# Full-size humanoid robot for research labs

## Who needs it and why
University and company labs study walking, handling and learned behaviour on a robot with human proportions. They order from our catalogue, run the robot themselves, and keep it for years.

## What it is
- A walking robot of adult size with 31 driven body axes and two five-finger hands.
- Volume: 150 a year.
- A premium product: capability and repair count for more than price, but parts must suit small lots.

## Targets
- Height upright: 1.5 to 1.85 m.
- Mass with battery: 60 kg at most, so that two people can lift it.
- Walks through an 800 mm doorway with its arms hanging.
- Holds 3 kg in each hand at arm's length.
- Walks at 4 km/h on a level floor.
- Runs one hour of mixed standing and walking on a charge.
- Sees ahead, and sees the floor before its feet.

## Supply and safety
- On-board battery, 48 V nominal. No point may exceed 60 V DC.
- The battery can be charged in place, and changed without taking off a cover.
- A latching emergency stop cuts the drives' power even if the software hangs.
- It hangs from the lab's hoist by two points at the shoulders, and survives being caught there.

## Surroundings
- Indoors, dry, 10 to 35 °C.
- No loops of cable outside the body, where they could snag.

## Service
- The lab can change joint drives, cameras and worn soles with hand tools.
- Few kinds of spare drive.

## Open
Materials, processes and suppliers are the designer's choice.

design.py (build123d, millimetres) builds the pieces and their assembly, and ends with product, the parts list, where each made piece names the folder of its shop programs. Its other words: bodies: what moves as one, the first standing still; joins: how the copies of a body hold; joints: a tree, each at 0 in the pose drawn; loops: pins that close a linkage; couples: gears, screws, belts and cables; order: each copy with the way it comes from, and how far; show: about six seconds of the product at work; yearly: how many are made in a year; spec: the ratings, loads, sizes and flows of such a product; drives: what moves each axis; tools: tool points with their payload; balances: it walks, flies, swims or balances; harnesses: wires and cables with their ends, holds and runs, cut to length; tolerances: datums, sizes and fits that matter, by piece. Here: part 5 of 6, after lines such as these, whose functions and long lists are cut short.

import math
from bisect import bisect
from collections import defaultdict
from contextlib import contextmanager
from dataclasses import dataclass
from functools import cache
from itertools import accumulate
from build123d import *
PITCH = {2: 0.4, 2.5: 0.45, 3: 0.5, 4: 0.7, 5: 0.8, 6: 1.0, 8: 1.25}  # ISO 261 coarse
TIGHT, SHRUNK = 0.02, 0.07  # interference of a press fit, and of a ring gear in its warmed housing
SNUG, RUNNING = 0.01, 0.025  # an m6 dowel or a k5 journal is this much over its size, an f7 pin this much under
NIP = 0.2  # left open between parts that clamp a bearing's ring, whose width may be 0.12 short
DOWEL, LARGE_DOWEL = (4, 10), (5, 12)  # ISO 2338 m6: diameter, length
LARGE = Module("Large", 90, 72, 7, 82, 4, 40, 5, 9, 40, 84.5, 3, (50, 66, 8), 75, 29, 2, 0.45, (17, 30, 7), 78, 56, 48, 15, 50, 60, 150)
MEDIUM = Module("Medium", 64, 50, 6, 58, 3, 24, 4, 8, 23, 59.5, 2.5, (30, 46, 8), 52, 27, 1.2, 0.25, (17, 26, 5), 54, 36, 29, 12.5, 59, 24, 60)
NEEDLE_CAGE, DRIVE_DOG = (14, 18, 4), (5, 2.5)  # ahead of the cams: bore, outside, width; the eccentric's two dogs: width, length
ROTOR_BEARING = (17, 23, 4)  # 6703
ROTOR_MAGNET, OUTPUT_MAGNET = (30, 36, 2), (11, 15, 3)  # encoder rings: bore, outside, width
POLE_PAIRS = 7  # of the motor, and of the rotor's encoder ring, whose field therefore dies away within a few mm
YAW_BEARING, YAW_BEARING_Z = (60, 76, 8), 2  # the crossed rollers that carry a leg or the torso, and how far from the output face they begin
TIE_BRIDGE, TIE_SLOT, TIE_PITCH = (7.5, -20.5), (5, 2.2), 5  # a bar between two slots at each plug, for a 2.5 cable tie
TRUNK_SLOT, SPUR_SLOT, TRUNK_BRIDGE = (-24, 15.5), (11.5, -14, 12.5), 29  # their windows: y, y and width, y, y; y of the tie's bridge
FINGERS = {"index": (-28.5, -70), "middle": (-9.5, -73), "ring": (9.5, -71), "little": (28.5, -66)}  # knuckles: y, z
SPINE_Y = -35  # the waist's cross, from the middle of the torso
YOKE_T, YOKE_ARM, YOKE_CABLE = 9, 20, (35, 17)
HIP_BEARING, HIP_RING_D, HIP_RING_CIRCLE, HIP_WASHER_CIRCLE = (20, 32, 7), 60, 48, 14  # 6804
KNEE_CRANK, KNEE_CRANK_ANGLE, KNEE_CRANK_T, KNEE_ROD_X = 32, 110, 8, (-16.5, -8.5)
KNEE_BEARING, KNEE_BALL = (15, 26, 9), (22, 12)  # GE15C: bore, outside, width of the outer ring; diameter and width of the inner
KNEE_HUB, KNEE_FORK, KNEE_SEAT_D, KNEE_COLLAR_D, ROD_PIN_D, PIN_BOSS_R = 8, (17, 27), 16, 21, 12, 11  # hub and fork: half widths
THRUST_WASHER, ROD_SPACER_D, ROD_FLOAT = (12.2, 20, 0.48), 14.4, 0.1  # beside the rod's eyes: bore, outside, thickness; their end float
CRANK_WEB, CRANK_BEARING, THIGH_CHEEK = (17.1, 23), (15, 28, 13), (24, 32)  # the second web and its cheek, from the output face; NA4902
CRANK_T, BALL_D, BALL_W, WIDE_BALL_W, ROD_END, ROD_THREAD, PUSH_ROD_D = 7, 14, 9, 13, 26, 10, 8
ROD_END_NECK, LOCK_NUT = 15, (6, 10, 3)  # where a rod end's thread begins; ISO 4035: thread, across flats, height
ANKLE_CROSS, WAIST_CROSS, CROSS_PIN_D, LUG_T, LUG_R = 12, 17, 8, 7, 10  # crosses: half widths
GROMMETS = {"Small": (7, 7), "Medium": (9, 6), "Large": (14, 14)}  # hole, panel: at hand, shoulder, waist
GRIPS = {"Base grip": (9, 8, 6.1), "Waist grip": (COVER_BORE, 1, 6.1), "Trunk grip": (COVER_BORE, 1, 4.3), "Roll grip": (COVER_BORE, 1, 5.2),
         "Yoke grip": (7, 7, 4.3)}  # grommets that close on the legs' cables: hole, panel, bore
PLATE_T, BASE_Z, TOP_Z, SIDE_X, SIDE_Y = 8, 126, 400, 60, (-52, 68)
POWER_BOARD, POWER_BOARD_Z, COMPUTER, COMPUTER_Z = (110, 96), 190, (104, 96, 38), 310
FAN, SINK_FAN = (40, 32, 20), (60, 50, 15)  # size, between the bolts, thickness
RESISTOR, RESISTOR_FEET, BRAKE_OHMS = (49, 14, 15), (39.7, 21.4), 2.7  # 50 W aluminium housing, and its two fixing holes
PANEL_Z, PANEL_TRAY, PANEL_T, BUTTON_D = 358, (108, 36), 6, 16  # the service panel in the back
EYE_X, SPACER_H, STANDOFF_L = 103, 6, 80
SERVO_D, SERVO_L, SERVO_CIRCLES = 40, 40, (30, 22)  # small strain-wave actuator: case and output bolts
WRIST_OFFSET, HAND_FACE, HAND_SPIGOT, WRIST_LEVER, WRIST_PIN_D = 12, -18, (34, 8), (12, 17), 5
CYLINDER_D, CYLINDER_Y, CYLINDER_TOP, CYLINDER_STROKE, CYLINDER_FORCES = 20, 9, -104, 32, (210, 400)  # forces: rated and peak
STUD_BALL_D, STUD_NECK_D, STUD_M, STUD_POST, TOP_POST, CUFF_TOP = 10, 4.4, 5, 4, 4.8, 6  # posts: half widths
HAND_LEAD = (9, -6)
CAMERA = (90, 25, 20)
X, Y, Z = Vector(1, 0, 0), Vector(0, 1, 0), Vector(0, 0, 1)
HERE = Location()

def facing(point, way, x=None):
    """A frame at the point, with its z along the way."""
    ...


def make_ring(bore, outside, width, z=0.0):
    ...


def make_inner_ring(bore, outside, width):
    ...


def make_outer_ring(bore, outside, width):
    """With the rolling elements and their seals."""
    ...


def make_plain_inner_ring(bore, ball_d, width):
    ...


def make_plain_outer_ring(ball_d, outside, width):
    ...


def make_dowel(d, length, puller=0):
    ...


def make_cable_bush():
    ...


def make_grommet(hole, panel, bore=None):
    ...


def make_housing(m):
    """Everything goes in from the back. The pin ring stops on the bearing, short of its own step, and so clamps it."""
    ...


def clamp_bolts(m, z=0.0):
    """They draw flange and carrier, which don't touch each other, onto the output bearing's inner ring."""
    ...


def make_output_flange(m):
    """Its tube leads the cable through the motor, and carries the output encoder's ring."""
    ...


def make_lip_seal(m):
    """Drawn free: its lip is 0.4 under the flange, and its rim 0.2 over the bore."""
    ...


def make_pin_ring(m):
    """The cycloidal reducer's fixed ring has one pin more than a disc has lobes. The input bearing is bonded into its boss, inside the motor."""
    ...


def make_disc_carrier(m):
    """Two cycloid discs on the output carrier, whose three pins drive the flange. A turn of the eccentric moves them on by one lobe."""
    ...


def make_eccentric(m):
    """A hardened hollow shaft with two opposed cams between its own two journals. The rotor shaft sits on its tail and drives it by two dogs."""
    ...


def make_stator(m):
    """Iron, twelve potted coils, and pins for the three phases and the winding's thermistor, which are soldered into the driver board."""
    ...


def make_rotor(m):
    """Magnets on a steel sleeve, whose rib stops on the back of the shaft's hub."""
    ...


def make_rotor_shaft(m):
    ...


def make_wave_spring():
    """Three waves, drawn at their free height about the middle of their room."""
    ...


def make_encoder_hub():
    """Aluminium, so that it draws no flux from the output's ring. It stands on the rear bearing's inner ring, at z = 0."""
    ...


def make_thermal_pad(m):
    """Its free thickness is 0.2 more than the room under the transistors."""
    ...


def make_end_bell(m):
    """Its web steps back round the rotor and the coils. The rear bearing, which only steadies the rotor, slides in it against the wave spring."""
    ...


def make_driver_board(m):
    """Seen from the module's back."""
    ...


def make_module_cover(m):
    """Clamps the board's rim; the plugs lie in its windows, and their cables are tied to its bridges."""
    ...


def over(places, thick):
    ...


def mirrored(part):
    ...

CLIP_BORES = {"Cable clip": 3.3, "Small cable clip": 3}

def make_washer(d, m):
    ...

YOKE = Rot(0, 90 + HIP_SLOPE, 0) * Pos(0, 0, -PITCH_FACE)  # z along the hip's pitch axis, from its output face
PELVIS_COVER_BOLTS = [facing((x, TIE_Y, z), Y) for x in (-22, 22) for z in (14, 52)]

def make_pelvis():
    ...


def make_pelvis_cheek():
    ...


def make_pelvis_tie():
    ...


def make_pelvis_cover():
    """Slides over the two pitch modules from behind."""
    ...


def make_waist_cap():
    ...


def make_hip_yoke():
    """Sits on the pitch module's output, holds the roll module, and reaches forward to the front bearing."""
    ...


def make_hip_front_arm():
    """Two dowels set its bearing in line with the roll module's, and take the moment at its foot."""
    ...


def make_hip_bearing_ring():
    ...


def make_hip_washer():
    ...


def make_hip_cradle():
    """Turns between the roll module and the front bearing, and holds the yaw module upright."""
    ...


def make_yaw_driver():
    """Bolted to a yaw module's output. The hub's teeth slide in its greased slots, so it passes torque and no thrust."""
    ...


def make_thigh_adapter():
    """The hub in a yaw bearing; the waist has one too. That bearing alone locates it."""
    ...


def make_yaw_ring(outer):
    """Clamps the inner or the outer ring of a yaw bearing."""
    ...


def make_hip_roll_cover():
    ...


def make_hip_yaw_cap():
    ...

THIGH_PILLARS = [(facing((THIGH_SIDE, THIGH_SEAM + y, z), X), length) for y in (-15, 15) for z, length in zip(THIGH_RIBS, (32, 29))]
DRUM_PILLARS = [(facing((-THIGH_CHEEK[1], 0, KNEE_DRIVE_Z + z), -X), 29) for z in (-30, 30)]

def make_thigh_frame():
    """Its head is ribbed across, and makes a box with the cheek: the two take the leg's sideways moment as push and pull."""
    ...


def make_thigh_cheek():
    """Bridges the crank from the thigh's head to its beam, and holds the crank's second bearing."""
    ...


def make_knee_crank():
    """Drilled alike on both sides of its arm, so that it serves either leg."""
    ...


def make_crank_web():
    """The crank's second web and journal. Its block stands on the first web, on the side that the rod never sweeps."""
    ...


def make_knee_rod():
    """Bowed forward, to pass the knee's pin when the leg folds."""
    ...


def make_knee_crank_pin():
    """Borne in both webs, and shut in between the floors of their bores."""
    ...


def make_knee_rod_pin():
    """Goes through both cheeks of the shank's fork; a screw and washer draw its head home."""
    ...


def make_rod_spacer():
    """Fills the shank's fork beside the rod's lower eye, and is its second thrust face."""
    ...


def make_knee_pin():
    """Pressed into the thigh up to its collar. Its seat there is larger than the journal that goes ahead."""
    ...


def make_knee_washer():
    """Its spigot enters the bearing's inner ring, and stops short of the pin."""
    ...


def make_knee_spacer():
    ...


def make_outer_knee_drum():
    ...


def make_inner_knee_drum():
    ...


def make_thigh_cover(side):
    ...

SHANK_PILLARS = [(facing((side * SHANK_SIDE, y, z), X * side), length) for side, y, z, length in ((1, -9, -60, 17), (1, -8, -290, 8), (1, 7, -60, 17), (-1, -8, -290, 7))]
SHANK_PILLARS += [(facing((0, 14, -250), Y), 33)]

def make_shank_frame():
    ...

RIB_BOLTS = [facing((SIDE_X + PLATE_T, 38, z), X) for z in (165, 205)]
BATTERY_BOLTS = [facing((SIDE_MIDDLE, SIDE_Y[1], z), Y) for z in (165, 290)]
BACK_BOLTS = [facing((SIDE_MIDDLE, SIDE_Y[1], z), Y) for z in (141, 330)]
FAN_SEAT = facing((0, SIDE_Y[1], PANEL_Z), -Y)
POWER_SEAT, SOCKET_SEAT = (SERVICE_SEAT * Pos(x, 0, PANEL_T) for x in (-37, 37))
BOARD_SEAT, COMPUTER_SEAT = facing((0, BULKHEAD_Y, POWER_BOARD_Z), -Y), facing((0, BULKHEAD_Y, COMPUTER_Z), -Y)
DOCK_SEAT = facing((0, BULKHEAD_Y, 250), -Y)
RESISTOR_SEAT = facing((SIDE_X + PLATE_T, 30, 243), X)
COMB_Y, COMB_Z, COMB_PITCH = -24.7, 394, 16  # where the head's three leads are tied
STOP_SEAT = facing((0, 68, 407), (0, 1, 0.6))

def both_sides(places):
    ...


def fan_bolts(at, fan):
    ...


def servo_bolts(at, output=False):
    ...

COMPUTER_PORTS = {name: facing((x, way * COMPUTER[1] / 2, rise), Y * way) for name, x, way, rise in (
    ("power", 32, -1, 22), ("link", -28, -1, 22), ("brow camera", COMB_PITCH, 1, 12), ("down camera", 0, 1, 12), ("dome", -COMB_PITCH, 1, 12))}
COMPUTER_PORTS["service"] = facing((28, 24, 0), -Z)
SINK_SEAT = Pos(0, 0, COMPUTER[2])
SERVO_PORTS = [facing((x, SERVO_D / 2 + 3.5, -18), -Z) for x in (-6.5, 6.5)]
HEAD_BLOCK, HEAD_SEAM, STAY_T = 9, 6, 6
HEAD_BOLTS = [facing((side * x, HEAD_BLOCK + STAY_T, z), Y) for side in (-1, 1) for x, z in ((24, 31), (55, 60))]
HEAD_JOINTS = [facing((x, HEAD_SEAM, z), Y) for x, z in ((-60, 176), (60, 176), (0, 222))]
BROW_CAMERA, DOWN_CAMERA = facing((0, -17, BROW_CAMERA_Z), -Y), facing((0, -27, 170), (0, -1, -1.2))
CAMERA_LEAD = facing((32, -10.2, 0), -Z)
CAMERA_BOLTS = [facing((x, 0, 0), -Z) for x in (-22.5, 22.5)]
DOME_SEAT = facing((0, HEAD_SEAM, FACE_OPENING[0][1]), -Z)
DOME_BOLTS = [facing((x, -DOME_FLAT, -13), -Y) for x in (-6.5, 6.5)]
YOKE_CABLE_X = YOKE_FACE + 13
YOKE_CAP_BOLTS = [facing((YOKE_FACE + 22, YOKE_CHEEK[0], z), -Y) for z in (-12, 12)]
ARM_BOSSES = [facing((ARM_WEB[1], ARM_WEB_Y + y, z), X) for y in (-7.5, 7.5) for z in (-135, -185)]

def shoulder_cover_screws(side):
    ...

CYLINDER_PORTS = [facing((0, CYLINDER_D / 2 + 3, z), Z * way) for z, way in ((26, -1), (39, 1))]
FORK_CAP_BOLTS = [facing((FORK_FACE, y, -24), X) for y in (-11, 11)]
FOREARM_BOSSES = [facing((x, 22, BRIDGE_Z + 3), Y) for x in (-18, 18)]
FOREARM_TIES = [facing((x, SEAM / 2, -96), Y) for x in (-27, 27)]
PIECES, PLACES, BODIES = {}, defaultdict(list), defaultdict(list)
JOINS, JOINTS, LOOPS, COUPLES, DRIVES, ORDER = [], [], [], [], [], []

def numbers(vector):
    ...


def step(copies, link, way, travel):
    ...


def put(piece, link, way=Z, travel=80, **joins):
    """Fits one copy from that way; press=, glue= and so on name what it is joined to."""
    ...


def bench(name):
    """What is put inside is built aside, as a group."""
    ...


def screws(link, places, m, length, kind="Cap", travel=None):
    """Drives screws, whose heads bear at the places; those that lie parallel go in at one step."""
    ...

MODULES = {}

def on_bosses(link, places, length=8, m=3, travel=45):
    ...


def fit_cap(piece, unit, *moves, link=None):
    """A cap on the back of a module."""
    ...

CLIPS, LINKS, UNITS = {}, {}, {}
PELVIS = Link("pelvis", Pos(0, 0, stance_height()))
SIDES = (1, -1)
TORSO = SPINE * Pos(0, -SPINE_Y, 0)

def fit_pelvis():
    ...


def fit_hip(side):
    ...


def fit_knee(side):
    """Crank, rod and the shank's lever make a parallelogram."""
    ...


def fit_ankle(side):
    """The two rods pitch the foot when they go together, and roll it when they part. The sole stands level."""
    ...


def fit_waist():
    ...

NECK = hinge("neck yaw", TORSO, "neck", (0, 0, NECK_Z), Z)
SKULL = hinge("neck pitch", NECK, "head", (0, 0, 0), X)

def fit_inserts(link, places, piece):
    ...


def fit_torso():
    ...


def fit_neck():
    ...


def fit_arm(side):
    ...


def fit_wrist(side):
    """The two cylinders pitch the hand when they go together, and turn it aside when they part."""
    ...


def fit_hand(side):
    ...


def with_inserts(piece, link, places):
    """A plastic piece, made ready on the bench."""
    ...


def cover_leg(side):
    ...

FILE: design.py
def cover_arm(side):
    yoke, shoulder, arm, forearm = (LINKS[side, name] for name in ("yoke", "shoulder", "arm", "forearm"))
    put("Rear shoulder cover", shoulder, Y, 60)
    screws(shoulder, shoulder_cover_screws(1), 3, 8, "Sunk")
    put("Yoke cap", yoke * Rot(0, 90 - 90 * side, 0), X * side - Y, 20)
    on_bosses(yoke, YOKE_CAP_BOLTS)
    fit_cap("Inner elbow cap", MODULES[arm.called("elbow")], -Z * 20)
    put(forearm.handed("outer elbow cap"), forearm, X, 20)
    on_bosses(forearm, FORK_CAP_BOLTS)
    put(arm.handed("rear arm cover"), arm, Y, 70)
    on_bosses(arm, ARM_BOSSES)
    put("Rear forearm cover", forearm, Y, 50)
    on_bosses(forearm, FOREARM_BOSSES)
    step(with_inserts("Front forearm cover", forearm, FOREARM_TIES), forearm, -Y, 50)
    on_bosses(forearm, FOREARM_TIES)


def cover_head():
    put("Rear head shell", SKULL, Y)
    on_bosses(SKULL, HEAD_BOLTS)
    UNITS["dome"] = put("Sensor dome", SKULL * DOME_SEAT, Y, 60)
    on_bosses(SKULL * DOME_SEAT, DOME_BOLTS, travel=60)
    with bench("face") as group:
        fit_inserts(SKULL, HEAD_JOINTS, put("Front head shell", SKULL))
        for name, at in (("brow camera", BROW_CAMERA), ("down camera", DOWN_CAMERA)):
            UNITS[name] = put("Depth camera", SKULL * at, Z, 60)
            screws(SKULL * at, over(CAMERA_BOLTS, 3), 3, 6)
        put("Brow window", SKULL * facing((0, BROW_CAMERA.position.Y - CAMERA[2], 0), -Y), Z, 30, glue=UNITS["brow camera"])
    step(group, SKULL, -Y, 90)
    on_bosses(SKULL, HEAD_JOINTS, travel=70)


def cover_body():
    fit_cap("Waist cap", MODULES["waist yaw"], -Z * 40)
    put("Pelvis cover", PELVIS, Y, 120)
    on_bosses(PELVIS, PELVIS_COVER_BOLTS)
    with bench("chest") as group:
        cover = put("Chest cover", TORSO)
        for side in SIDES:
            put(TORSO.on(side).handed("chest rib"), TORSO.on(side), Y, 140, glue=cover)
    step(group, TORSO, -Y, 160)
    screws(TORSO, both_sides(over(RIB_BOLTS, 4)), 3, 10)
    with bench("back") as group:
        cover = put("Back cover", TORSO)
        put("Battery bezel", TORSO, -Y, glue=cover)
    step(group, TORSO, Y, 100)
    on_bosses(TORSO, both_sides(BACK_BOLTS))
    put("Battery", TORSO, Y, 120)
    screws(TORSO, both_sides(over(BATTERY_BOLTS, 4)), 3, 10)


fit_pelvis()
for fit in (fit_hip, fit_knee, fit_ankle):
    for side in SIDES:
        fit(side)
fit_waist()
fit_torso()
for fit in (fit_arm, fit_wrist):
    for side in SIDES:
        fit(side)
TOOLS = [fit_hand(side) for side in SIDES]
fit_neck()
WIRED_AFTER = ORDER[-1]["put"][-1]
for fit in (cover_leg, cover_arm):
    for side in SIDES:
        fit(side)
cover_head()
cover_body()


# ================================================================ bill of materials
# 42CrMo4 is bought quenched and tempered (yield 750 MPa). Cap screws are class 12.9, the others 10.9.
# Every thread in metal gets medium threadlocker; pressed pins and the bonded seats in the modules get retaining compound.
ANODISED, WHITE, GRAPHITE, SLATE = "#3c4052 anodised aluminium", "#eeeef4 paint", "#363a4b paint", "#4d5868 paint"
ALLOY, PLATE_ALLOY, STEEL, MOULDING, PRINT = "aluminium 7075-T6", "aluminium 6061-T6", "alloy steel 42CrMo4", "PC-ABS", "PA12"


def made(material, finish, *names):
    for name in names:
        PIECES[name] = {"folder": name.lower().replace(" ", "_"), "material": material, "finish": finish}


def bought(name, sold_as, grams, finish="steel", material="steel", threads=()):
    PIECES[name] = {"bought": sold_as, "grams": grams, "finish": finish, "material": material, **({"threads": list(threads)} if threads else {})}


def thread(place, m, depth, male=False, pitch=None):
    return {"male": male, "d": m, "pitch": pitch or PITCH[m], "from": numbers(place.position), "to": numbers((place * Pos(0, 0, -depth)).position)}


def both(*names):
    return [f"{side} {name}" for name in names for side in ("Left", "Right")]


for size, rating, torques, grams in ((LARGE, 7.2, (1.42, 3.6), (28, 52, 175, 188, 20, 290, 67)), (MEDIUM, 4.7, (0.48, 1.4), (17, 33, 78, 93, 17, 145, 29))):
    bore, outside, width = size.bearing
    rollers = f"sealed crossed roller bearing {bore}x{outside}x{width}, C0 {rating} kN"
    gears = f"cycloidal reducer set {size.gear_d} mm, {size.ratio}:1, {size.peak} N m peak, 85 % efficient, hollow eccentric"
    motor = f"frameless brushless motor {size.stator_d} x {size.iron} mm, 48 V, {torques[1]} N m peak, {torques[0]} rated, {POLE_PAIRS} pole pairs, with thermistor"
    for (part, sold_as, finish), weight in zip((("output bearing inner ring", rollers, "steel"), ("output bearing outer ring", rollers, "steel"),
                                                ("pin ring", gears, "blackened steel"), ("disc carrier", gears, "steel"), ("eccentric", gears, "steel"),
                                                ("stator", motor, "copper"), ("rotor", motor, "steel")), grams):
        bought(f"{size.name} {part}", sold_as, weight, finish)
    PIECES[f"{size.name} disc carrier"]["threads"] = [thread(bolt, 3, 7) for bolt in clamp_bolts(size, -size.flange_t - NIP)]
    PIECES[f"{size.name} input bearing inner ring"] = PIECES[f"{size.name} input bearing outer ring"] = {"bought": "BEARING 6903" if size is LARGE else "BEARING 6803"}
    bought(f"{size.name} lip seal", f"shaft lip seal {size.shoulder_d}x{outside - 3}x2 NBR, made to order", 2, "black rubber", "rubber NBR")
    bought(f"{size.name} thermal pad", f"silicone thermal gap pad, 6 W/m K, die-cut for a {size.board_d} mm board", round(size.board_d / 10), "grey rubber", "silicone")
    made(PLATE_ALLOY, ANODISED, f"{size.name} housing", f"{size.name} end bell", f"{size.name} module cover")
    made(STEEL, "blackened steel", f"{size.name} output flange")
    made("steel C45", "blackened steel", f"{size.name} rotor shaft")
    made("FR4", "green", f"{size.name} driver board")
bought("Needle cage", "needle roller cage 14x18x4, C 3 kN, C0 3.2 kN, matched to the cycloidal set's ground raceways", 2)
bought("Rotor bearing inner ring", "ball bearing 6703-2Z 17x23x4", 1.5)
bought("Rotor bearing outer ring", "ball bearing 6703-2Z 17x23x4", 2.5)
bought("Wave spring", "wave spring washer 20x22.6x0.3 for a 6703 bearing", 0.2, material="spring steel")
PIECES["Wave spring"]["flexible"] = True
made(PLATE_ALLOY, "aluminium", "Encoder hub")
bought("Rotor encoder ring", f"ring magnet 30x36x2, bonded NdFeB, Br 0.7 T, axial, {POLE_PAIRS} pole pairs", 3.7)
bought("Output encoder ring", "ring magnet 11x15x3, Br 1.3 T, diametral", 1.8)

made(ALLOY, ANODISED, "Pelvis", "Pelvis tie", "Hip bearing ring", "Foot plate", "Wrist frame", "Head stay",
     *both("thigh frame", "thigh cheek", "shank frame", "arm frame"))
made(STEEL, "#3c4052 blackened steel", "Pelvis cheek", "Hip yoke", "Hip front arm", "Hip cradle", "Thigh adapter", "Waist platform", "Waist cheek",
     "Shoulder yoke", "Shoulder bracket", "Neck bracket", "Head bracket", "Ankle crank", "Waist crank", "Inner yaw ring", "Outer yaw ring", *both("elbow fork"))
made(PLATE_ALLOY, ANODISED, "Base plate", "Side plate", "Bulkhead", "Neck shelf", "Top plate", "Shoulder pod", "Arm cup")
made(STEEL, "blackened steel", "Knee crank", "Knee rod", "Knee crank pin", "Knee rod pin", "Knee pin", "Knee spacer", "Knee washer", "Hip washer", "Ankle cross", "Waist cross", "Wrist cross",
     "Rod pin washer", "Heel pin", "Waist pin", "Lever pin washer", "Yaw driver", "Hand plate", "Upper push rod", "Lower push rod", "Waist push rod", *both("crank web"))
made(MOULDING, WHITE, "Shoe", "Front forearm cover", "Rear forearm cover", *both("front thigh cover", "rear thigh cover", "front shank cover", "rear shank cover"))
made(MOULDING, GRAPHITE, "Hip roll cover")
made(MOULDING, SLATE, "Outer knee drum", "Inner knee drum")
made(PRINT, WHITE, "Knee guard", "Rear shoulder cover", *both("front shoulder cover", "front arm cover", "rear arm cover"))
made("ASA", GRAPHITE, "Pelvis cover")
made(PRINT, GRAPHITE, "Waist cap", "Hip yaw cap", "Collar", "Service panel", "Front head shell",
     "Rear head shell", "Yoke cap", "Inner elbow cap", *both("waist skirt", "shoulder panel", "outer elbow cap"))
made(PRINT, SLATE, "Knee cap")
made(PRINT, "grey plastic", "Battery bezel", "Battery rail", "Lead comb", *both("chest rib"))
made("FR4", "green", "Power board")
made("ABS", WHITE, "Chest cover")
made("ABS", GRAPHITE, "Back cover")
made("acrylic", "#14151c plastic", "Brow window")
made("rubber", "black rubber", "Sole")
made("silicone", "#363a4b rubber", "Wrist cuff")

PIECES["Hip bearing inner ring"] = PIECES["Hip bearing outer ring"] = {"bought": "BEARING 6804"}
for length, grams in ((16, 5), (18, 6), (40, 15)):
    bought(f"Cross pin {length}", f"hardened dowel pin ISO 8735 {CROSS_PIN_D}x{length}, tapped for a puller", grams)
PIECES |= {f"Wrist pin {length}": {"bought": f"ISO2338 {WRIST_PIN_D}x{length}"} for length in (14, 18)}
PIECES |= {name: {"bought": f"ISO2338 {d}x{length}"} for name, (d, length) in (("Dowel", DOWEL), ("Large dowel", LARGE_DOWEL))}
PIECES["Lock nut"] = {"bought": "ISO4035 M6"}
PIECES["Insert"] = {"bought": "INSERT M3x6"}
bought("Knee rod bush", "PTFE-lined steel bush 12x14x8, ISO 3547, for an f7 pin", 3)
bought("Thrust washer", "PTFE-faced bronze thrust washer 12x20x0.48", 0.5, "bronze", "phosphor bronze")
made("phosphor bronze", "bronze", "Rod spacer")
bought("Flanged bush", "self-lubricating flanged bronze bush 8x10x7.5, bore E8 when fitted, for an m6 pin", 2, "bronze", "phosphor bronze")
for name, sold_as in (("Rod end", "rod end, bore 6, male M6, PTFE-lined"), ("Wide rod end", "high-angle rod end, bore 8, male M6, PTFE-lined")):
    bought(name, sold_as, 12, threads=[thread(Pos(0, 0, ROD_END + ROD_THREAD), 6, ROD_END + ROD_THREAD - ROD_END_NECK, True)])
    bought(f"{name} ball", sold_as, 7)
for ring, grams in (("inner", (34, 8, 11)), ("outer", (58, 26, 14))):
    for name, sold_as, weight in zip(("Yaw bearing", "Crank bearing", "Knee bearing"), ("sealed crossed roller bearing 60x76x8, C0 8.7 kN",
                                     "sealed needle roller bearing NA4902 15x28x13, C0 12 kN", "spherical plain bearing GE15C, PTFE-lined, C0 44 kN"), grams):
        bought(f"{name} {ring} ring", sold_as, weight)
for name, (hole, panel) in GROMMETS.items():
    bought(f"{name} grommet", f"rubber cable grommet for a {hole} mm hole, {panel} mm panel", 0.4, "black rubber", "rubber")
for name, (hole, panel, bore) in GRIPS.items():
    bought(name, f"split rubber strain-relief grommet for a {hole} mm hole, {panel} mm panel, {bore} mm cable", 0.4, "black rubber", "rubber")
bought("Cable bush", "flanged nylon cable bush for a 9 mm hole", 0.2, "black plastic", "PA6")
bought("Button nut", "panel nut M16x1", 2, threads=[thread(Pos(0, 0, 3), BUTTON_D, 3, pitch=1)])
for name, d in CLIP_BORES.items():
    bought(name, f"nylon P-clip for {d} mm cable, M3", 0.4, "black plastic", "PA6")
for length in sorted({length for _, length in THIGH_PILLARS + SHANK_PILLARS + DRUM_PILLARS}):
    bought(f"Pillar {length}", f"hexagon spacer M3x{length}, male and female", round(0.2 * length, 1), threads=[thread(HERE, 3, 5, True), thread(Pos(0, 0, length), 3, 6)])
bought("Standoff", "steel hexagon standoff M4x80, male and female", 26, threads=[thread(HERE, 4, 6, True), thread(Pos(0, 0, STANDOFF_L), 4, 7)])
bought("Board spacer", "nylon spacer 3.2x6x6", 0.2, "white plastic", "PA6")
bought("Lifting eye", "lifting eye bolt M6 with long collar", 27, "blackened steel", threads=[thread(HERE, 6, PLATE_T, True)])
bought("Battery", "slide-in lithium-ion battery pack 13S, 48 V, 9.5 Ah, 60 A, with protection board, thermistor and charging socket", 3700, "#2c2f3c plastic", "ABS")
bought("Battery dock", "blind-mate battery connector 60 A, floating 0.8 each way, with guide pins and XT60 outlet", 18, "black plastic", "PA6")
bought("Computer", "embedded computer 12 V 40 W with heat sink, USB 3 and Wi-Fi", 750, "black anodised aluminium", "aluminium",
       [thread(bolt, 3, 7) for bolt in fan_bolts(SINK_SEAT, SINK_FAN)])
bought("Brake resistor", f"aluminium-housed wirewound resistor {BRAKE_OHMS} ohm, 50 W, 1250 J pulse, with leads", 35, "gold anodised aluminium", "aluminium")
bought("Fan", "fan 40x40x20, 12 V 2 W, 22 m3/h", 30, "black plastic", "PBT")
bought("Sink fan", "fan 60x60x15, 12 V 2 W, 35 m3/h", 42, "black plastic", "PBT")
bought("Power button", "push button switch 16 mm, latching, 60 V 1 A", 14, "stainless steel", threads=[thread(HERE, BUTTON_D, BUTTON_D, True, 1)])
bought("Service socket", "USB-C panel socket 16 mm with lead", 10, "black plastic", "PA6", [thread(HERE, BUTTON_D, BUTTON_D, True, 1)])
bought("Stop button", "emergency stop button 16 mm, latching, two closed contacts, 60 V 1 A", 12, "#c0281e plastic", "PA6", [thread(HERE, BUTTON_D, 9, True, 1)])
bought("Depth camera", "stereo depth camera 90x25x20, USB 3, 5 V 2 W", 72, "black anodised aluminium", "aluminium", [thread(bolt, 3, 4) for bolt in CAMERA_BOLTS])
bought("Sensor dome", "miniature dome lidar 46 mm, USB, 5 V 2 W", 60, "#6d7488 plastic", "PC", [thread(bolt, 3, 7) for bolt in DOME_BOLTS])
SERVO = "hollow-shaft strain wave servo actuator 40 mm, high-torque gear 50:1, 48 V, 10 N m peak, with driver, encoder and CAN"
bought("Servo case", SERVO, 190, "black anodised aluminium", "aluminium", [thread(bolt, 3, 7) for bolt in servo_bolts(facing((0, 0, -SERVO_L), -Z))])
bought("Servo output", SERVO, 40, threads=[thread(bolt, 3, 7) for bolt in servo_bolts(HERE, True)])
CYLINDER = f"linear servo actuator {CYLINDER_D} mm with roller screw and ball joints, stroke {CYLINDER_STROKE}, {CYLINDER_FORCES[0]} N, {CYLINDER_FORCES[1]} N peak, 48 V, with driver and CAN"
bought("Cylinder case", CYLINDER, 78, "black anodised aluminium", "aluminium")
bought("Cylinder rod", CYLINDER, 9)
for name, post in (("Upper ball stud", TOP_POST), ("Ball stud", STUD_POST)):
    bought(name, CYLINDER, 5, threads=[thread(Pos(0, 0, post - WRIST_LEVER[0]), STUD_M, post - 0.1, True)])
bought("Wrist bush", "PTFE-lined flanged bronze bush 5x6x4", 0.4, "bronze", "phosphor bronze")
bought("Wrist pitch bush", "PTFE-lined bronze bush 5x6x8", 0.6, "bronze", "phosphor bronze")
HAND = "five-finger hand, six servo motors with worm gearbox and linked outer joints, 12 to 60 V, CAN"
for name, weight, finish in (("Left palm", 245, GRAPHITE), ("Right palm", 245, GRAPHITE), ("Thumb base", 25, GRAPHITE), ("Phalanx", 10, "aluminium"), ("Fingertip", 10, "aluminium")):
    bought(name, HAND, weight, finish, "aluminium")

# ================================================================ tolerances
# Dowel holes go right through one piece of each pair. The pair is screwed together while they are reamed, and stays a marked set.
TOLERANCES = {"together": [*([frame, cheek] for frame, cheek in zip(both("thigh frame"), both("thigh cheek"))),
                           *(["Thigh adapter", frame] for frame in (*both("thigh frame"), "Waist platform")),
                           ["Pelvis cheek", "Pelvis"], ["Pelvis cheek", "Pelvis tie"], ["Hip front arm", "Hip yoke"], ["Base plate", "Waist cheek"]]}

# ================================================================ electrics
# Pack rail:  13S battery, 48 V, with its own protection -> dock -> battery lead -> 30 A fuse on the power board.
#             The power button enables both converters; when it is let out, the controller keeps them on until the computer has shut down.
# Drive rail: 48 V through two banks of switch transistors in series. Each conducts only while its own contact of the stop button is closed
#             and the controller arms it, which it does on command only, and after it has charged the drivers through 22 ohms.
#             The controller reads the contacts through 100 k, which passes too little to keep a bank on.
#             Seven branches behind fuses: two legs (20 A blade fuses, 44 A for a recovery step), two waist drives, two arms (5 A), neck (2 A).
#             A leg's trunk is AWG14 on XT60 (30 A), from hip pitch to hip roll to knee. Each large driver has an 8 A slow fuse for a spur
#             of AWG18 on Micro-Fit 3.0 (8.5 A): left hip pitch -> waist yaw, hip roll -> hip yaw, knee -> the two ankle drives.
#             No wire or contact is rated below its fuse; the arms have AWG20 and 6 A out to the hands.
#             Each module's driver board takes its motor's three phases and reads its two encoders; there are no brakes.
#             Neck and forearm servos, wrist cylinders and hands have their drivers built in, and hang on the same chains.
# Braking:    what the pack refuses goes to the brake resistor, 1.2 kW at most. A comparator switches it in at 57.4 V and out at 55.9 V.
# CAN FD:     four lines of one or two branches, each from end to end. The last driver, servo or hand has its 120 ohms switched in.
#             The four wires are twisted as a star quad, the CAN pair on one diagonal and the supply on the other.
# 12 V, 5 A:  converter on the power board, ahead of the stop -> computer lead, and 1 A fuse -> both fans.
# 5 V:        the computer's USB -> head cables to two depth cameras and the lidar, and the service socket. 3.3 V is made on each board.
HARNESSES, TIES = [], {}
LEG_AMPS, SPUR_AMPS, CONTACT = 20, 8, {"amps": 8.5, "mm2": 0.85}  # Micro-Fit 3.0 with AWG18 terminals, two contacts loaded
BRANCHES = {"left leg": (9, -41, LEG_AMPS, 1), "right leg": (-9, -41, LEG_AMPS, 2), "left waist": (34, -38, 5, 1), "right waist": (-34, -38, 5, 2),
            "left arm": (44, 22, 5, 4), "right arm": (-44, 22, 5, 3), "neck": (-44, 0, 2, 3)}  # socket x, y, fuse amps and CAN line
USB = {"kind": "USB 3 micro-coax cable", "d": 2.4, "from": "a", "to": "b", "amps": 0.5}
LINK_NETS = ("LINK_SCK", "LINK_MISO", "LINK_MOSI", "LINK_CS", "SYNC", "GND")  # SPI to the computer
CUT_LENGTHS = {"pelvis": [245, 26, 45, 120, 30, 60, 125, 30, 60, 125], "waist yaw": [135], "hip roll": [60, 70, 115, 85, 85],
               "knee": [60, 70, 110, 47, 150, 22, 35, 90, 110], "calf": [170, 130, 190, 55], "ankle": [23, 165], "waist": [175, 22],
               "shoulder pitch": [110, 75], "shoulder roll": [22, 255, 22], "arm yaw": [75], "elbow": [22, 140, 105], "forearm": [22, 155],
               "wrist": [205], "cylinder": [80], "hand": [140], "battery": [125], "computer": [105], "brake": [90], "link": [90], "sink fan": [145],
               "fan": [160, 175], "stop": [95, 185], "switch": [115, 165], "service": [65], "neck yaw": [130, 185], "neck pitch": [180],
               "brow camera": [16, 175, 210], "down camera": [16, 195, 175], "dome": [16, 195, 210]}


def loom(name, ends, ways, wires, holds):
    """A way leads from an end or a hold to another, and names the holds between; each stretch has its cut length."""
    lengths = iter(CUT_LENGTHS.get(name) or CUT_LENGTHS[name.partition(" ")[2]])
    runs = [[*(item for stop in way[:-1] for item in ([stop, next(lengths)] if isinstance(stop, str) else [stop])), way[-1]] for way in ways]
    ties = {stop: TIES[stop] for way in ways for stop in way if isinstance(stop, str) and stop in TIES}
    twisted = any("CAN" in net for net, *_ in wires)
    HARNESSES.append({"name": f"{name} cable".capitalize(), "after": WIRED_AFTER, "ends": ends, "holds": ties | holds,
                      "runs": [{"via": run, "cover": "twisted"} if twisted else run for run in runs], "wires": wires})


def harness(name, a, b, way, wires, holds=None):
    """One run from end to end, pin to pin."""
    loom(name, {"a": a, "b": b}, [["a", *way, "b"]], pin_to_pin("a", "b", wires), holds or {})


def pin_to_pin(a, b, wires):
    return [[net, f"{a}.{pin}", f"{b}.{pin}", size, amps] for pin, (net, size, amps) in enumerate(wires, 1)]


def bus(amps, branch=None, gauge=20):
    """48 V and a CAN pair. On the power board each branch has nets of its own."""
    nets = [f"{own}>{net}" for own, net in zip(branch_nets(branch), ("+48V", "CANH", "CANL"))] if branch else ["+48V", "CANH", "CANL"]
    power, signal = f"AWG{gauge} PTFE flex", "AWG26 PTFE flex"
    return [(nets[0], f"{power} red", amps), (nets[1], f"{signal} yellow", 0.05), (nets[2], f"{signal} green", 0.05), ("GND", f"{power} black", amps)]


def spur(net):
    (_, size, amps), *others = bus(SPUR_AMPS, gauge=18)
    return [(net, size, amps), *others]


def trunk(a, b, branch=None):
    """Without end it carries half of what the main fuse passes; alone in its bundle it bears 21 A."""
    supply, *_, ground = bus(15, branch, 14)
    return pin_to_pin(a, b, [ground, supply])


def can_pair(a, b, branch=None):
    """On pins 2 and 3 of a driver, and 1 and 2 of a leg's socket on the power board."""
    return [[net, f"{a}.{pin - bool(branch)}", f"{b}.{pin}", size, amps] for pin, (net, size, amps) in enumerate(bus(0, branch)[1:3], 2)]


def branch_nets(branch):
    line = BRANCHES[branch][3]
    return f"BUS{list(BRANCHES).index(branch) + 1}", f"CAN{line}H", f"CAN{line}L"


def outlet(ref, first=11):
    """A branch's socket on the power board; a leg's CAN socket counts from J21."""
    return {"board": UNITS["power"], "ref": f"J{list(BRANCHES).index(ref) + first}" if ref in BRANCHES else ref, "keyed": "by its label and length"}


def plug(unit, hand, heavy=False):
    """A driver's sockets lie in parallel pairs, so either of a pair takes either plug. The large one has a heavy pair for the trunk."""
    number = (9 if heavy else 1) + (hand * (unit.case.side or 1) < 0)
    return {"board": unit.board, "ref": f"J{number}", "fitted_in_place": True, "keyed": "both sockets are alike", **({} if heavy else CONTACT)}


def port(copy, link, by):
    return {"on": copy, "by": by, "at": link.point(), "out": link.way(Z), "row": link.way(X), **({} if by in ("lead", "USB-C") else {"fitted_in_place": True})}


def via(link, *points):
    return [link.point(*point) for point in points]


def taped(side, y, d):
    """A hold on the inside of a side plate, which keeps a bundle off the computer."""
    torso = TORSO.on(side)
    return {"flank": {"by": "tape", "on": UNITS[side, "side plate"], "at": torso.point(SIDE_X - d / 2 - 0.1, y, COMPUTER_Z - 8), "along": torso.way(Z),
                      "after": UNITS["power"]}}


def behind(unit, hand, *points):
    """Points over a module's back."""
    return [unit.case.point(hand * x, y, unit.size.z("back") - rise) for x, y, rise in points]


def through(unit, hand, **when):
    """From a plug round into the bore, where the cable twists with the joint. A tie on the cover keeps that from the crimps."""
    x, y = TIE_BRIDGE
    TIES[unit.cover] = {"tie": unit.cover, "at": behind(unit, hand, (x + 0.3, y, 2.2))[0], "along": unit.case.way(X), **when}
    return [*behind(unit, hand, (14.5, -15, 1.5)), unit.cover, *behind(unit, hand, (1, -11, 4), (0, -1, -1), (0, 0, -10)), unit.case.point(0, 0, -5)]


def to_the_grip(unit, hand, grip):
    """From a large driver's two outgoing plugs round to the grip in its cover."""
    return [["out", *behind(unit, hand, (13, -28, 3), (3, -28, 5), (0, -16, 8), (0, -4, 7)), grip],
            ["can out", *behind(unit, hand, (28, -24, 4), (18, -24, 8.5), (9, -10, 9), (2, -2, 7)), grip]]


def wire_pelvis():
    """Both legs' trunks go through the waist as one bundle, gripped above and below its three joints."""
    waist, pitch = MODULES["waist yaw"], {side: MODULES[PELVIS.on(side).called("hip pitch")] for side in SIDES}
    across = lambda side: via(PELVIS.on(side), (4, -12, -1), (5, -2, 14), (6, 4, 34), (12, 10, 62))
    ends = {"left can in": plug(waist, -1), "right can in": plug(pitch[-1], 1)}
    holds = {"base": CLIPS["base"], "cover": CLIPS["waist yaw"], "fork": {"at": PELVIS.point(0, -24, -3.5), "along": PELVIS.way(Y)}}
    ways = [["base", *via(TORSO, (0, -52, 100), (0, -41, 55), (0, SPINE_Y, 10)), waist.case.point(0, 0, -5), "cover", PELVIS.point(0, -38, -2), "fork"],
            ["fork", *via(PELVIS, (6, -17, -3), (14, -21, 0), (15.5, -30, 4)), "left can in"],
            ["fork", *via(PELVIS, (-8, -12, -1), (-9, -2, 14), (-11, 0, 36), (-17, 2, 60), (-23, 6, 66)), "right can in"]]
    wires, threaded = [], {"fitted_in_place": True}
    for side in SIDES:
        name, torso = PELVIS.on(side).called, TORSO.on(side)
        ends |= {name("out"): outlet(name("leg")) | threaded, name("can out"): outlet(name("leg"), 21) | threaded, name("in"): plug(pitch[side], 1, True)}
        ways += [[name("out"), torso.point(6, -54, 147), "base"], [name("can out"), *via(torso, (21, -48, 148), (11, -59, 143)), "base"],
                 ["fork", *across(side), *behind(pitch[side], 1, (19, -34, 3)), name("in")]]
        wires += trunk(name("out"), name("in"), name("leg")) + can_pair(name("can out"), name("can in"), name("leg"))
    loom("pelvis", ends, ways, wires, holds)
    harness("waist yaw", plug(pitch[1], 1), plug(waist, 1), via(PELVIS, (23, 6, 66), (17, 2, 60), (11, 0, 36), (7, -5, 16), (-3, -13, 3), (-13, -25, 3)), spur("SPUR>+48V"))

def wire_leg(side):
    hip, cradle, thigh, shank = (LINKS[side, name] for name in ("hip", "cradle", "thigh", "shank"))
    pitch, roll, yaw, knee, upper, lower = (MODULES[hip.called(name)] for name in ("hip pitch", "hip roll", "hip yaw", "knee crank", "upper ankle crank", "lower ankle crank"))
    held, (x, z) = lambda *names: {name: CLIPS[hip.called(name)] for name in names}, YOKE_CABLE
    loom(hip.called("hip roll"), {"out": plug(pitch, -1, True), "can out": plug(pitch, -1), "in": plug(roll, -1, True), "can in": plug(roll, -1)},
         [*to_the_grip(pitch, -1, "hip pitch"),
          ["hip pitch", pitch.case.point(0, 0, -5), *via(hip * YOKE, (0, 38, 7), (-5, 36, 17), (-26, 33, z)), "yoke"],
          ["yoke", (hip * YOKE).point(-x, 85, z), *behind(roll, -1, (29, -37, 2), (18, -30, 2)), "in"],
          ["yoke", (hip * YOKE).point(-x - 2, 85, z + 4), *behind(roll, -1, (34, -29, 2), (30, -23, 2)), "can in"]],
         trunk("out", "in") + can_pair("can out", "can in"), held("hip pitch", "yoke"))
    ties = {"cradle": {"tie": yaw.cover, "at": behind(yaw, -side, (*TIE_BRIDGE, 2.8))[0], "along": yaw.case.way(X)},
            "drum": {"tie": knee.cover, "at": behind(knee, 1, (0, TRUNK_BRIDGE, 2.4))[0], "along": knee.case.way(Y)}}
    loom(hip.called("knee"), {"out": plug(roll, 1, True), "can out": plug(roll, 1), "yaw in": plug(yaw, -side), "yaw out": plug(yaw, side),
                              "in": plug(knee, -1, True), "can in": plug(knee, -1)},
         [*to_the_grip(roll, 1, "hip roll"),
          ["hip roll", roll.case.point(0, 0, -5), *via(cradle, (side, 39, 2), (5 * side, 36.5, 9), (9 * side, 34, 18), (5 * side, 25, 23)), "cradle",
           *behind(yaw, -side, (17, -16, 6), (15, -5, 8), (5, -1, 8)), "hip yaw", yaw.case.point(0, 0, -5),
           *via(thigh, (2, 0, -41), (10, 0, -46), (19, 0, -52), (34, 0, -52.6), (51, 0, -52.8)), *behind(knee, 1, (0, 41, 4)), "drum"],
          ["cradle", *behind(yaw, -side, (14.5, -15, 1.5)), "yaw in"], ["yaw out", *behind(yaw, side, (14, -15, 1.5), (4, -19, 2)), "cradle"],
          ["drum", *behind(knee, -1, (0, 0, 3), (-1, -22, 3), (7, -32, 3)), "in"], ["drum", *behind(knee, -1, (8, 20, 8), (32, 12, 8), (40, -10, 4), (35, -24, 3)), "can in"]],
         trunk("out", "in") + pin_to_pin("can out", "yaw in", spur("SPUR>+48V")) + can_pair("yaw out", "can in"), held("hip roll", "hip yaw") | ties)
    harness(hip.called("calf"), plug(knee, 1), plug(upper, -1),
            behind(knee, 1, (26, -27, 2), (10, -42, 3), (2, -47.5, -5)) + via(thigh, (36, 0, -153), (26, -2, -185)) + ["thigh", thigh.point(24, 0, -290), "knee"]
            + via(thigh, (14, 4, -392), (12.5, 3, -414), (12.5, -13, -425)) + via(shank, (12.5, -22, 0), (14, -24, -30)) + ["shin"] + via(shank, (23, -26, -67), (31, -17, -75)),
            spur("SPUR>+48V"), held("thigh", "knee", "shin"))
    harness(hip.called("ankle"), plug(upper, 1), plug(lower, 1), through(upper, 1) + via(shank, (-31, 2, -102), (-35, -5, -112), (-34, -18, -135)), spur("+48V"))
    crank, branch = MODULES[hip.called("waist crank")], hip.called("waist")
    harness(branch, outlet(branch), plug(crank, -1), via(TORSO.on(side), (32, -47, 147), (22, -48, 128), (19, -42, 102), (25, -36, 89)) + through(crank, -1)[::-1], bus(1.5, branch))


def servo_port(name, side, hand):
    case = LINKS[side, name]
    return port(UNITS[case.called(name)][0], case * SERVO_PORTS[hand > 0], "Nano-Fit 1x4")


def wire_arm(side):
    yoke, shoulder, arm, forearm, twist, hand = (LINKS[side, name] for name in ("yoke", "shoulder", "arm", "forearm", "twist", "hand"))
    pitch, roll, yaw, elbow = (MODULES[arm.called(name)] for name in ("shoulder pitch", "shoulder roll", "arm yaw", "elbow"))
    outer, inner = ([port(UNITS[side, name][0], LINKS[side, name] * place, "Nano-Fit 1x4") for place in CYLINDER_PORTS] for name in ("outer", "inner"))
    branch, x, on_the_bench = arm.called("arm"), YOKE_CABLE_X, {"after": yaw.cover}
    harness(arm.called("shoulder pitch"), outlet(branch), plug(pitch, -1) | {"after": pitch.cover},
            via(TORSO.on(side), (47, -48, 220), (57, -36, 250)) + ["flank"] + via(TORSO.on(side), (58, -22, 328), (66, -18, 335), (78, -15, 335)),
            bus(3, branch), taped(side, -26, 3))
    harness(arm.called("shoulder roll"), plug(pitch, 1), plug(roll, -1),
            through(pitch, 1) + via(yoke, (x - 5, -2, 0), (x, -12, 0), (x, -33, 0), (x + 5, -40, 0), (-22, -40.5, 0), (-7, -40, 0)) + through(roll, -1)[::-1], bus(3))
    harness(arm.called("arm yaw"), plug(roll, 1), plug(yaw, 1) | on_the_bench, via(shoulder, (14, 26, -24), (14, 22, -42), (14, 19, -54)), bus(2.5))
    harness(arm.called("elbow"), plug(yaw, -1) | on_the_bench, plug(elbow, -1),
            through(yaw, -1, **on_the_bench) + via(arm, (1, 0, -122), (10, 2, -145)) + ["arm"] + via(arm, (9, 5, -182), (-15, 12, -198), (-29, 14, -211)), bus(2), {"arm": CLIPS[branch]})
    harness(arm.called("forearm"), plug(elbow, 1), servo_port("forearm twist", side, -1),
            through(elbow, 1) + via(forearm, (31, 0, -2), (35, 0, -12), (35, 0, -40), (31, -3, -54)), bus(1.5))
    harness(arm.called("wrist"), servo_port("forearm twist", side, 1), outer[0],
            via(forearm, (22, 14, -57), (10, 25, -56), (-12, 24, -56), (-26, 12, -55), (-28, 2, -49), (-18, 0, -46), (-6, 0, -45), (0, 0, -53))
            + via(twist, (0, 0, -90), (4, -3, -99), (11, -4, -110)), bus(1))
    harness(arm.called("cylinder"), outer[1], inner[1], via(twist, (12, -6, -158), (9, -18, -160), (0, -23, -160), (-9, -18, -160), (-12, -6, -158)), bus(0.8))
    harness(arm.called("hand"), inner[0], port(UNITS[side, "palm"], hand * Pos(-HAND_LEAD[0], HAND_LEAD[1], HAND_FACE), "lead"),
            via(twist, (-13, -5, -115), (-16, -14, -117), (-18, -15, -135), (-16, -13, -170), (-12, -6, -194)), bus(0.5))


def wire_torso():
    computer, pair = TORSO * COMPUTER_SEAT, lambda net, size, amps: [("GND", f"{size} black", amps), (net, f"{size} red", amps)]
    harness("battery", outlet("J1"), port(UNITS["dock"], TORSO * DOCK_SEAT * Pos(0, 0, 10), "XT60"), via(TORSO, (0, -62, 224), (0, -76, 238), (0, -60, 252)),
            pair("PACK", "AWG12 silicone", 26))
    harness("computer", outlet("J2"), port(UNITS["computer"], computer * COMPUTER_PORTS["power"], "XT30"), via(TORSO, (20, -58, 182), (30, -60, 205), (32, -40, 236)),
            pair("+12V", "AWG18 silicone", 3.4))
    harness("brake", outlet("J8"), port(UNITS["brake"], TORSO * RESISTOR_SEAT * facing((-RESISTOR[0] / 2, 0, RESISTOR[2] / 2), -X), "lead"),
            via(TORSO, (39, -47, 240), (48, -36, 254), (62, -24, 256), (74, -12, 247)), [(net, "AWG16 silicone white", 4) for net in ("DUMP", "BRAKE")])
    harness("link", outlet("J3"), port(UNITS["computer"], computer * COMPUTER_PORTS["link"], "JST GH 6"), via(TORSO, (-22, -42, 195), (-28, -42, 235)),
            [(net, f"AWG26 silicone {colour}", 0.02) for net, colour in zip(LINK_NETS, ("white", "blue", "green", "brown", "yellow", "black"))])
    harness("sink fan", outlet("J7"), port(UNITS["Sink fan"], computer * SINK_SEAT * facing((18, -SINK_FAN[0] / 2, 5), -Y), "lead"),
            via(TORSO, (40, -62, 185), (36, -68, 215), (22, -60, 260)), pair("FANS", "AWG26", 0.2))
    harness("fan", outlet("J4"), port(UNITS["Fan"], TORSO * FAN_SEAT * facing((FAN[0] / 2, 10, 15), X), "lead"),
            via(TORSO, (52, -55, 185), (55, -58, 225), (57, -50, 265)) + ["flank"] + via(TORSO, (57, -40, 355), (52, -10, 368), (40, 40, 370)),
            pair("FANS", "AWG26", 0.2), taped(1, -44, 1.9))
    harness("stop", outlet("J5"), port(UNITS["Stop button"], TORSO * STOP_SEAT * facing(-Z * 9, -Z), "lead"),
            via(TORSO, (-33, -38, 236), (-55, -38, 254)) + ["flank"] + via(TORSO, (-57, -30, 355), (-52, -10, 368), (-25, 32, 380)),
            pair("STOP_A", "AWG26", 0.01) + pair("STOP_B", "AWG26", 0.01), taped(-1, -33, 2.7))
    harness("switch", outlet("J6"), port(UNITS["Power button"], TORSO * POWER_SEAT * facing(-Z * BUTTON_D, -Z), "lead"),
            via(TORSO, (-24, -46, 238), (-55, -45, 254)) + ["flank"] + via(TORSO, (-57, -37, 358), (-56, -10, 367), (-44, 30, 360)),
            [(net, "AWG26 blue", 0.01) for net in ("ON", "BUTTON")], taped(-1, -40, 1.9))
    harness("service", port(UNITS["computer"], computer * COMPUTER_PORTS["service"], "USB-C"), port(UNITS["Service socket"], TORSO * SOCKET_SEAT * facing(-Z * BUTTON_D, -Z), "lead"),
            via(TORSO, (30, 28, 342)), [])
    HARNESSES[-1]["cables"] = [USB]
    on_the_bench = {"after": UNITS["neck yaw"][0]}
    harness("neck yaw", outlet("neck"), servo_port("neck yaw", 0, -1) | on_the_bench,
            via(TORSO, (-48, -52, 198), (-57, -52, 240)) + ["flank"] + via(TORSO, (-56, -36, 362), (-46, 0, 367), (-20, 26, 370), (-7, 27, 384)),
            bus(1, "neck"), taped(-1, -47, 3))
    harness("neck pitch", servo_port("neck yaw", 0, 1) | on_the_bench, servo_port("neck pitch", 0, 1),
            via(TORSO, (6, 26, 386), (5, 25, 371), (2, 12, 366), (0, 1, 372), (0, 0, 390)) + via(NECK, (0, 0, -33), (0, 6, -24), (-6, 17, -22), (-17, 24, -17), (-15, 24, -8)),
            bus(0.5))
    for name, place, column, (x, z), way in (("brow camera", BROW_CAMERA * CAMERA_LEAD, 1, (49, 47), [(66, -8, 150), (50, -4, 162), (44, 14, 182), (38, 6, 195)]),
                                             ("down camera", DOWN_CAMERA * CAMERA_LEAD, 0, (48, 54), [(66, 12, 145), (52, 16, 158), (38, 8, 172)]),
                                             ("dome", DOME_SEAT * facing(-Z * 12, -Z), -1, (49, 47), [(66, -8, 145), (45, 6, 160), (22, 6, 181), (5, 6, 178)])):
        skull, y, off = SKULL.on(column or 1), way[0][1], USB["d"] / 2 + 0.1
        ties = {"comb": {"tie": UNITS["comb"], "at": TORSO.point(column * COMB_PITCH, COMB_Y - off, COMB_Z), "along": TORSO.way(Z)},
                "stay": {"tie": UNITS["stay"], "at": skull.point(x, HEAD_BLOCK - off, z), "along": skull.way(2, 0, 3)}}
        harness(name, port(UNITS["computer"], computer * COMPUTER_PORTS[name], "USB-C"), port(UNITS[name], SKULL * place, "lead"),
                ["comb", *via(NECK, (12 * column, -32, -38), (6 * column, -32, 0)), *via(skull, (16, y / 2 - 24, 24), (38, -4, z - 12)), "stay",
                 *via(skull, (63, y / 2, 84), (68, y, 115), *way)], [], ties)
        HARNESSES[-1]["cables"] = [USB]


wire_pelvis()
for side in SIDES:
    wire_leg(side)
    wire_arm(side)
wire_torso()


def posture(seconds, **angles):
    named = {name.replace("_", " "): angle for name, angle in angles.items()}
    return {"move": {d["joint"]: named.get(d["joint"], named.get(d["joint"].partition(" ")[2], 0)) for d in DRIVES}, "seconds": seconds}


GRASP = dict.fromkeys(FINGERS, 45) | {"thumb_swing": 20, "thumb": 8}
SHOW = [posture(1, left_hip_pitch=-35, left_knee=55, left_ankle_pitch=15, left_hip_roll=6, left_shoulder_pitch=25, right_shoulder_pitch=-35, shoulder_roll=10, elbow=-30, neck_yaw=35),
        posture(1.2, right_hip_pitch=-35, right_knee=55, right_ankle_pitch=15, right_hip_roll=10, right_hip_yaw=20, right_ankle_roll=10, right_shoulder_pitch=25,
                left_shoulder_pitch=-35, shoulder_roll=14, elbow=-30, neck_yaw=-35, waist_roll=4),
        posture(1.2, waist_yaw=25, waist_pitch=15, neck_pitch=20, shoulder_pitch=-55, shoulder_roll=20, elbow=-25, wrist_deviation=-20, wrist_pitch=15),
        posture(0.6, waist_yaw=25, waist_pitch=15, neck_pitch=20, shoulder_pitch=-55, shoulder_roll=4, arm_yaw=-20, elbow=-30, **GRASP),
        posture(1.2, waist_yaw=-30, neck_pitch=-10, shoulder_pitch=-70, shoulder_roll=8, arm_yaw=-15, elbow=-75, forearm_twist=60, wrist_pitch=-15,
                left_hip_pitch=-12, left_knee=22, left_hip_yaw=15, left_ankle_roll=8, **GRASP),
        posture(1)]


if __name__ == "__main__":
    def copies(piece, shape):
        return [place * shape for place in PLACES[piece]]

    assembly = Compound(children=[
        *copies("Large housing", make_housing(LARGE)),  # Large housing
        *copies("Medium housing", make_housing(MEDIUM)),  # Medium housing
        *copies("Large output flange", make_output_flange(LARGE)),  # Large output flange
        *copies("Medium output flange", make_output_flange(MEDIUM)),  # Medium output flange
        *copies("Large output bearing inner ring", make_inner_ring(*LARGE.bearing)),  # Large output bearing inner ring
        *copies("Medium output bearing inner ring", make_inner_ring(*MEDIUM.bearing)),  # Medium output bearing inner ring
        *copies("Large output bearing outer ring", make_outer_ring(*LARGE.bearing)),  # Large output bearing outer ring
        *copies("Medium output bearing outer ring", make_outer_ring(*MEDIUM.bearing)),  # Medium output bearing outer ring
        *copies("Large lip seal", make_lip_seal(LARGE)),  # Large lip seal
        *copies("Medium lip seal", make_lip_seal(MEDIUM)),  # Medium lip seal
        *copies("Large pin ring", make_pin_ring(LARGE)),  # Large pin ring
        *copies("Medium pin ring", make_pin_ring(MEDIUM)),  # Medium pin ring
        *copies("Large disc carrier", make_disc_carrier(LARGE)),  # Large disc carrier
        *copies("Medium disc carrier", make_disc_carrier(MEDIUM)),  # Medium disc carrier
        *copies("Large eccentric", make_eccentric(LARGE)),  # Large eccentric
        *copies("Medium eccentric", make_eccentric(MEDIUM)),  # Medium eccentric
        *copies("Large stator", make_stator(LARGE)),  # Large stator
        *copies("Medium stator", make_stator(MEDIUM)),  # Medium stator
        *copies("Large rotor", make_rotor(LARGE)),  # Large rotor
        *copies("Medium rotor", make_rotor(MEDIUM)),  # Medium rotor
        *copies("Large rotor shaft", make_rotor_shaft(LARGE)),  # Large rotor shaft
        *copies("Medium rotor shaft", make_rotor_shaft(MEDIUM)),  # Medium rotor shaft
        *copies("Large end bell", make_end_bell(LARGE)),  # Large end bell
        *copies("Medium end bell", make_end_bell(MEDIUM)),  # Medium end bell
        *copies("Large thermal pad", make_thermal_pad(LARGE)),  # Large thermal pad
        *copies("Medium thermal pad", make_thermal_pad(MEDIUM)),  # Medium thermal pad
        *copies("Large driver board", make_driver_board(LARGE)),  # Large driver board
        *copies("Medium driver board", make_driver_board(MEDIUM)),  # Medium driver board
        *copies("Large module cover", make_module_cover(LARGE)),  # Large module cover
        *copies("Medium module cover", make_module_cover(MEDIUM)),  # Medium module cover
        *copies("Large input bearing inner ring", make_inner_ring(*LARGE.input_bearing)),  # Large input bearing inner ring
        *copies("Large input bearing outer ring", make_outer_ring(*LARGE.input_bearing)),  # Large input bearing outer ring
        *copies("Medium input bearing inner ring", make_inner_ring(*MEDIUM.input_bearing)),  # Medium input bearing inner ring
        *copies("Medium input bearing outer ring", make_outer_ring(*MEDIUM.input_bearing)),  # Medium input bearing outer ring
        *copies("Needle cage", make_ring(*NEEDLE_CAGE)),  # Needle cage
        *copies("Rotor bearing inner ring", make_inner_ring(*ROTOR_BEARING)),  # Rotor bearing inner ring
        *copies("Rotor bearing outer ring", make_outer_ring(*ROTOR_BEARING)),  # Rotor bearing outer ring
        *copies("Wave spring", make_wave_spring()),  # Wave spring
        *copies("Encoder hub", make_encoder_hub()),  # Encoder hub
        *copies("Rotor encoder ring", make_ring(*ROTOR_MAGNET)),  # Rotor encoder ring
        *copies("Output encoder ring", make_ring(*OUTPUT_MAGNET)),  # Output encoder ring
        *copies("Pelvis", make_pelvis()),  # Pelvis
        *copies("Pelvis cheek", make_pelvis_cheek()),  # Pelvis cheek
        *copies("Pelvis tie", make_pelvis_tie()),  # Pelvis tie
        *copies("Pelvis cover", make_pelvis_cover()),  # Pelvis cover
        *copies("Waist cap", make_waist_cap()),  # Waist cap
        *copies("Hip yoke", make_hip_yoke()),  # Hip yoke
        *copies("Hip front arm", make_hip_front_arm()),  # Hip front arm
        *copies("Hip bearing inner ring", make_inner_ring(*HIP_BEARING)),  # Hip bearing inner ring
        *copies("Hip bearing outer ring", make_outer_ring(*HIP_BEARING)),  # Hip bearing outer ring
        *copies("Hip bearing ring", make_hip_bearing_ring()),  # Hip bearing ring
        *copies("Hip washer", make_hip_washer()),  # Hip washer
        *copies("Hip cradle", make_hip_cradle()),  # Hip cradle
        *copies("Hip roll cover", make_hip_roll_cover()),  # Hip roll cover
        *copies("Hip yaw cap", make_hip_yaw_cap()),  # Hip yaw cap
        *copies("Thigh adapter", make_thigh_adapter()),  # Thigh adapter
        *copies("Dowel", make_dowel(*DOWEL)),  # Dowel
        *copies("Large dowel", make_dowel(*LARGE_DOWEL)),  # Large dowel
        *copies("Yaw bearing inner ring", make_inner_ring(*YAW_BEARING)),  # Yaw bearing inner ring
        *copies("Yaw bearing outer ring", make_outer_ring(*YAW_BEARING)),  # Yaw bearing outer ring
        *copies("Inner yaw ring", make_yaw_ring(outer=False)),  # Inner yaw ring
        *copies("Outer yaw ring", make_yaw_ring(outer=True)),  # Outer yaw ring
        *copies("Yaw driver", make_yaw_driver()),  # Yaw driver
        *copies("Cable bush", make_cable_bush()),  # Cable bush
        *copies("Small grommet", make_grommet(*GROMMETS["Small"])),  # Small grommet
        *copies("Large grommet", make_grommet(*GROMMETS["Large"])),  # Large grommet
        *copies("Medium grommet", make_grommet(*GROMMETS["Medium"])),  # Medium grommet
        *copies("Base grip", make_grommet(*GRIPS["Base grip"])),  # Base grip
        *copies("Waist grip", make_grommet(*GRIPS["Waist grip"])),  # Waist grip
        *copies("Trunk grip", make_grommet(*GRIPS["Trunk grip"])),  # Trunk grip
        *copies("Roll grip", make_grommet(*GRIPS["Roll grip"])),  # Roll grip
        *copies("Yoke grip", make_grommet(*GRIPS["Yoke grip"])),  # Yoke grip
        *copies("Left thigh frame", make_thigh_frame()),  # Left thigh frame
        *copies("Right thigh frame", mirrored(make_thigh_frame())),  # Right thigh frame
        *copies("Left thigh cheek", make_thigh_cheek()),  # Left thigh cheek
        *copies("Right thigh cheek", mirrored(make_thigh_cheek())),  # Right thigh cheek
        *copies("Knee crank", make_knee_crank()),  # Knee crank
        *copies("Left crank web", make_crank_web()),  # Left crank web
        *copies("Right crank web", mirrored(make_crank_web())),  # Right crank web
        *copies("Crank bearing inner ring", make_inner_ring(*CRANK_BEARING)),  # Crank bearing inner ring
        *copies("Crank bearing outer ring", make_outer_ring(*CRANK_BEARING)),  # Crank bearing outer ring
        *copies("Knee rod", make_knee_rod()),  # Knee rod
        *copies("Knee rod bush", make_ring(ROD_PIN_D + SNUG, ROD_PIN_D + 2 + TIGHT, KNEE_ROD_X[1] - KNEE_ROD_X[0])),  # Knee rod bush
        *copies("Knee crank pin", make_knee_crank_pin()),  # Knee crank pin
        *copies("Knee rod pin", make_knee_rod_pin()),  # Knee rod pin
        *copies("Rod pin washer", make_washer(ROD_PIN_D + 4, 5)),  # Rod pin washer
        *copies("Thrust washer", make_ring(*THRUST_WASHER)),  # Thrust washer
        *copies("Rod spacer", make_rod_spacer()),  # Rod spacer
        *copies("Knee pin", make_knee_pin()),  # Knee pin
        *copies("Knee spacer", make_knee_spacer()),  # Knee spacer
        *copies("Knee washer", make_knee_washer()),  # Knee washer
        *copies("Knee bearing inner ring", make_plain_inner_ring(KNEE_BEARING[0], *KNEE_BALL)),  # Knee bearing inner ring
        *copies("Knee bearing outer ring", make_plain_outer_ring(KNEE_BALL[0], *KNEE_BEARING[1:])),  # Knee bearing outer ring
        *copies("Outer knee drum", make_outer_knee_drum()),  # Outer knee drum
        *copies("Inner knee drum", make_inner_knee_drum()),  # Inner knee drum
        *copies("Left front thigh cover", make_thigh_cover(-1)),  # Left front thigh cover
        *copies("Right front thigh cover", mirrored(make_thigh_cover(-1))),  # Right front thigh cover
        *copies("Left rear thigh cover", make_thigh_cover(1)),  # Left rear thigh cover
        *copies("Right rear thigh cover", mirrored(make_thigh_cover(1))),  # Right rear thigh cover
        *copies("Left shank frame", make_shank_frame()),  # Left shank frame
        *copies("Right shank frame", mirrored(make_shank_frame())),  # Right shank frame
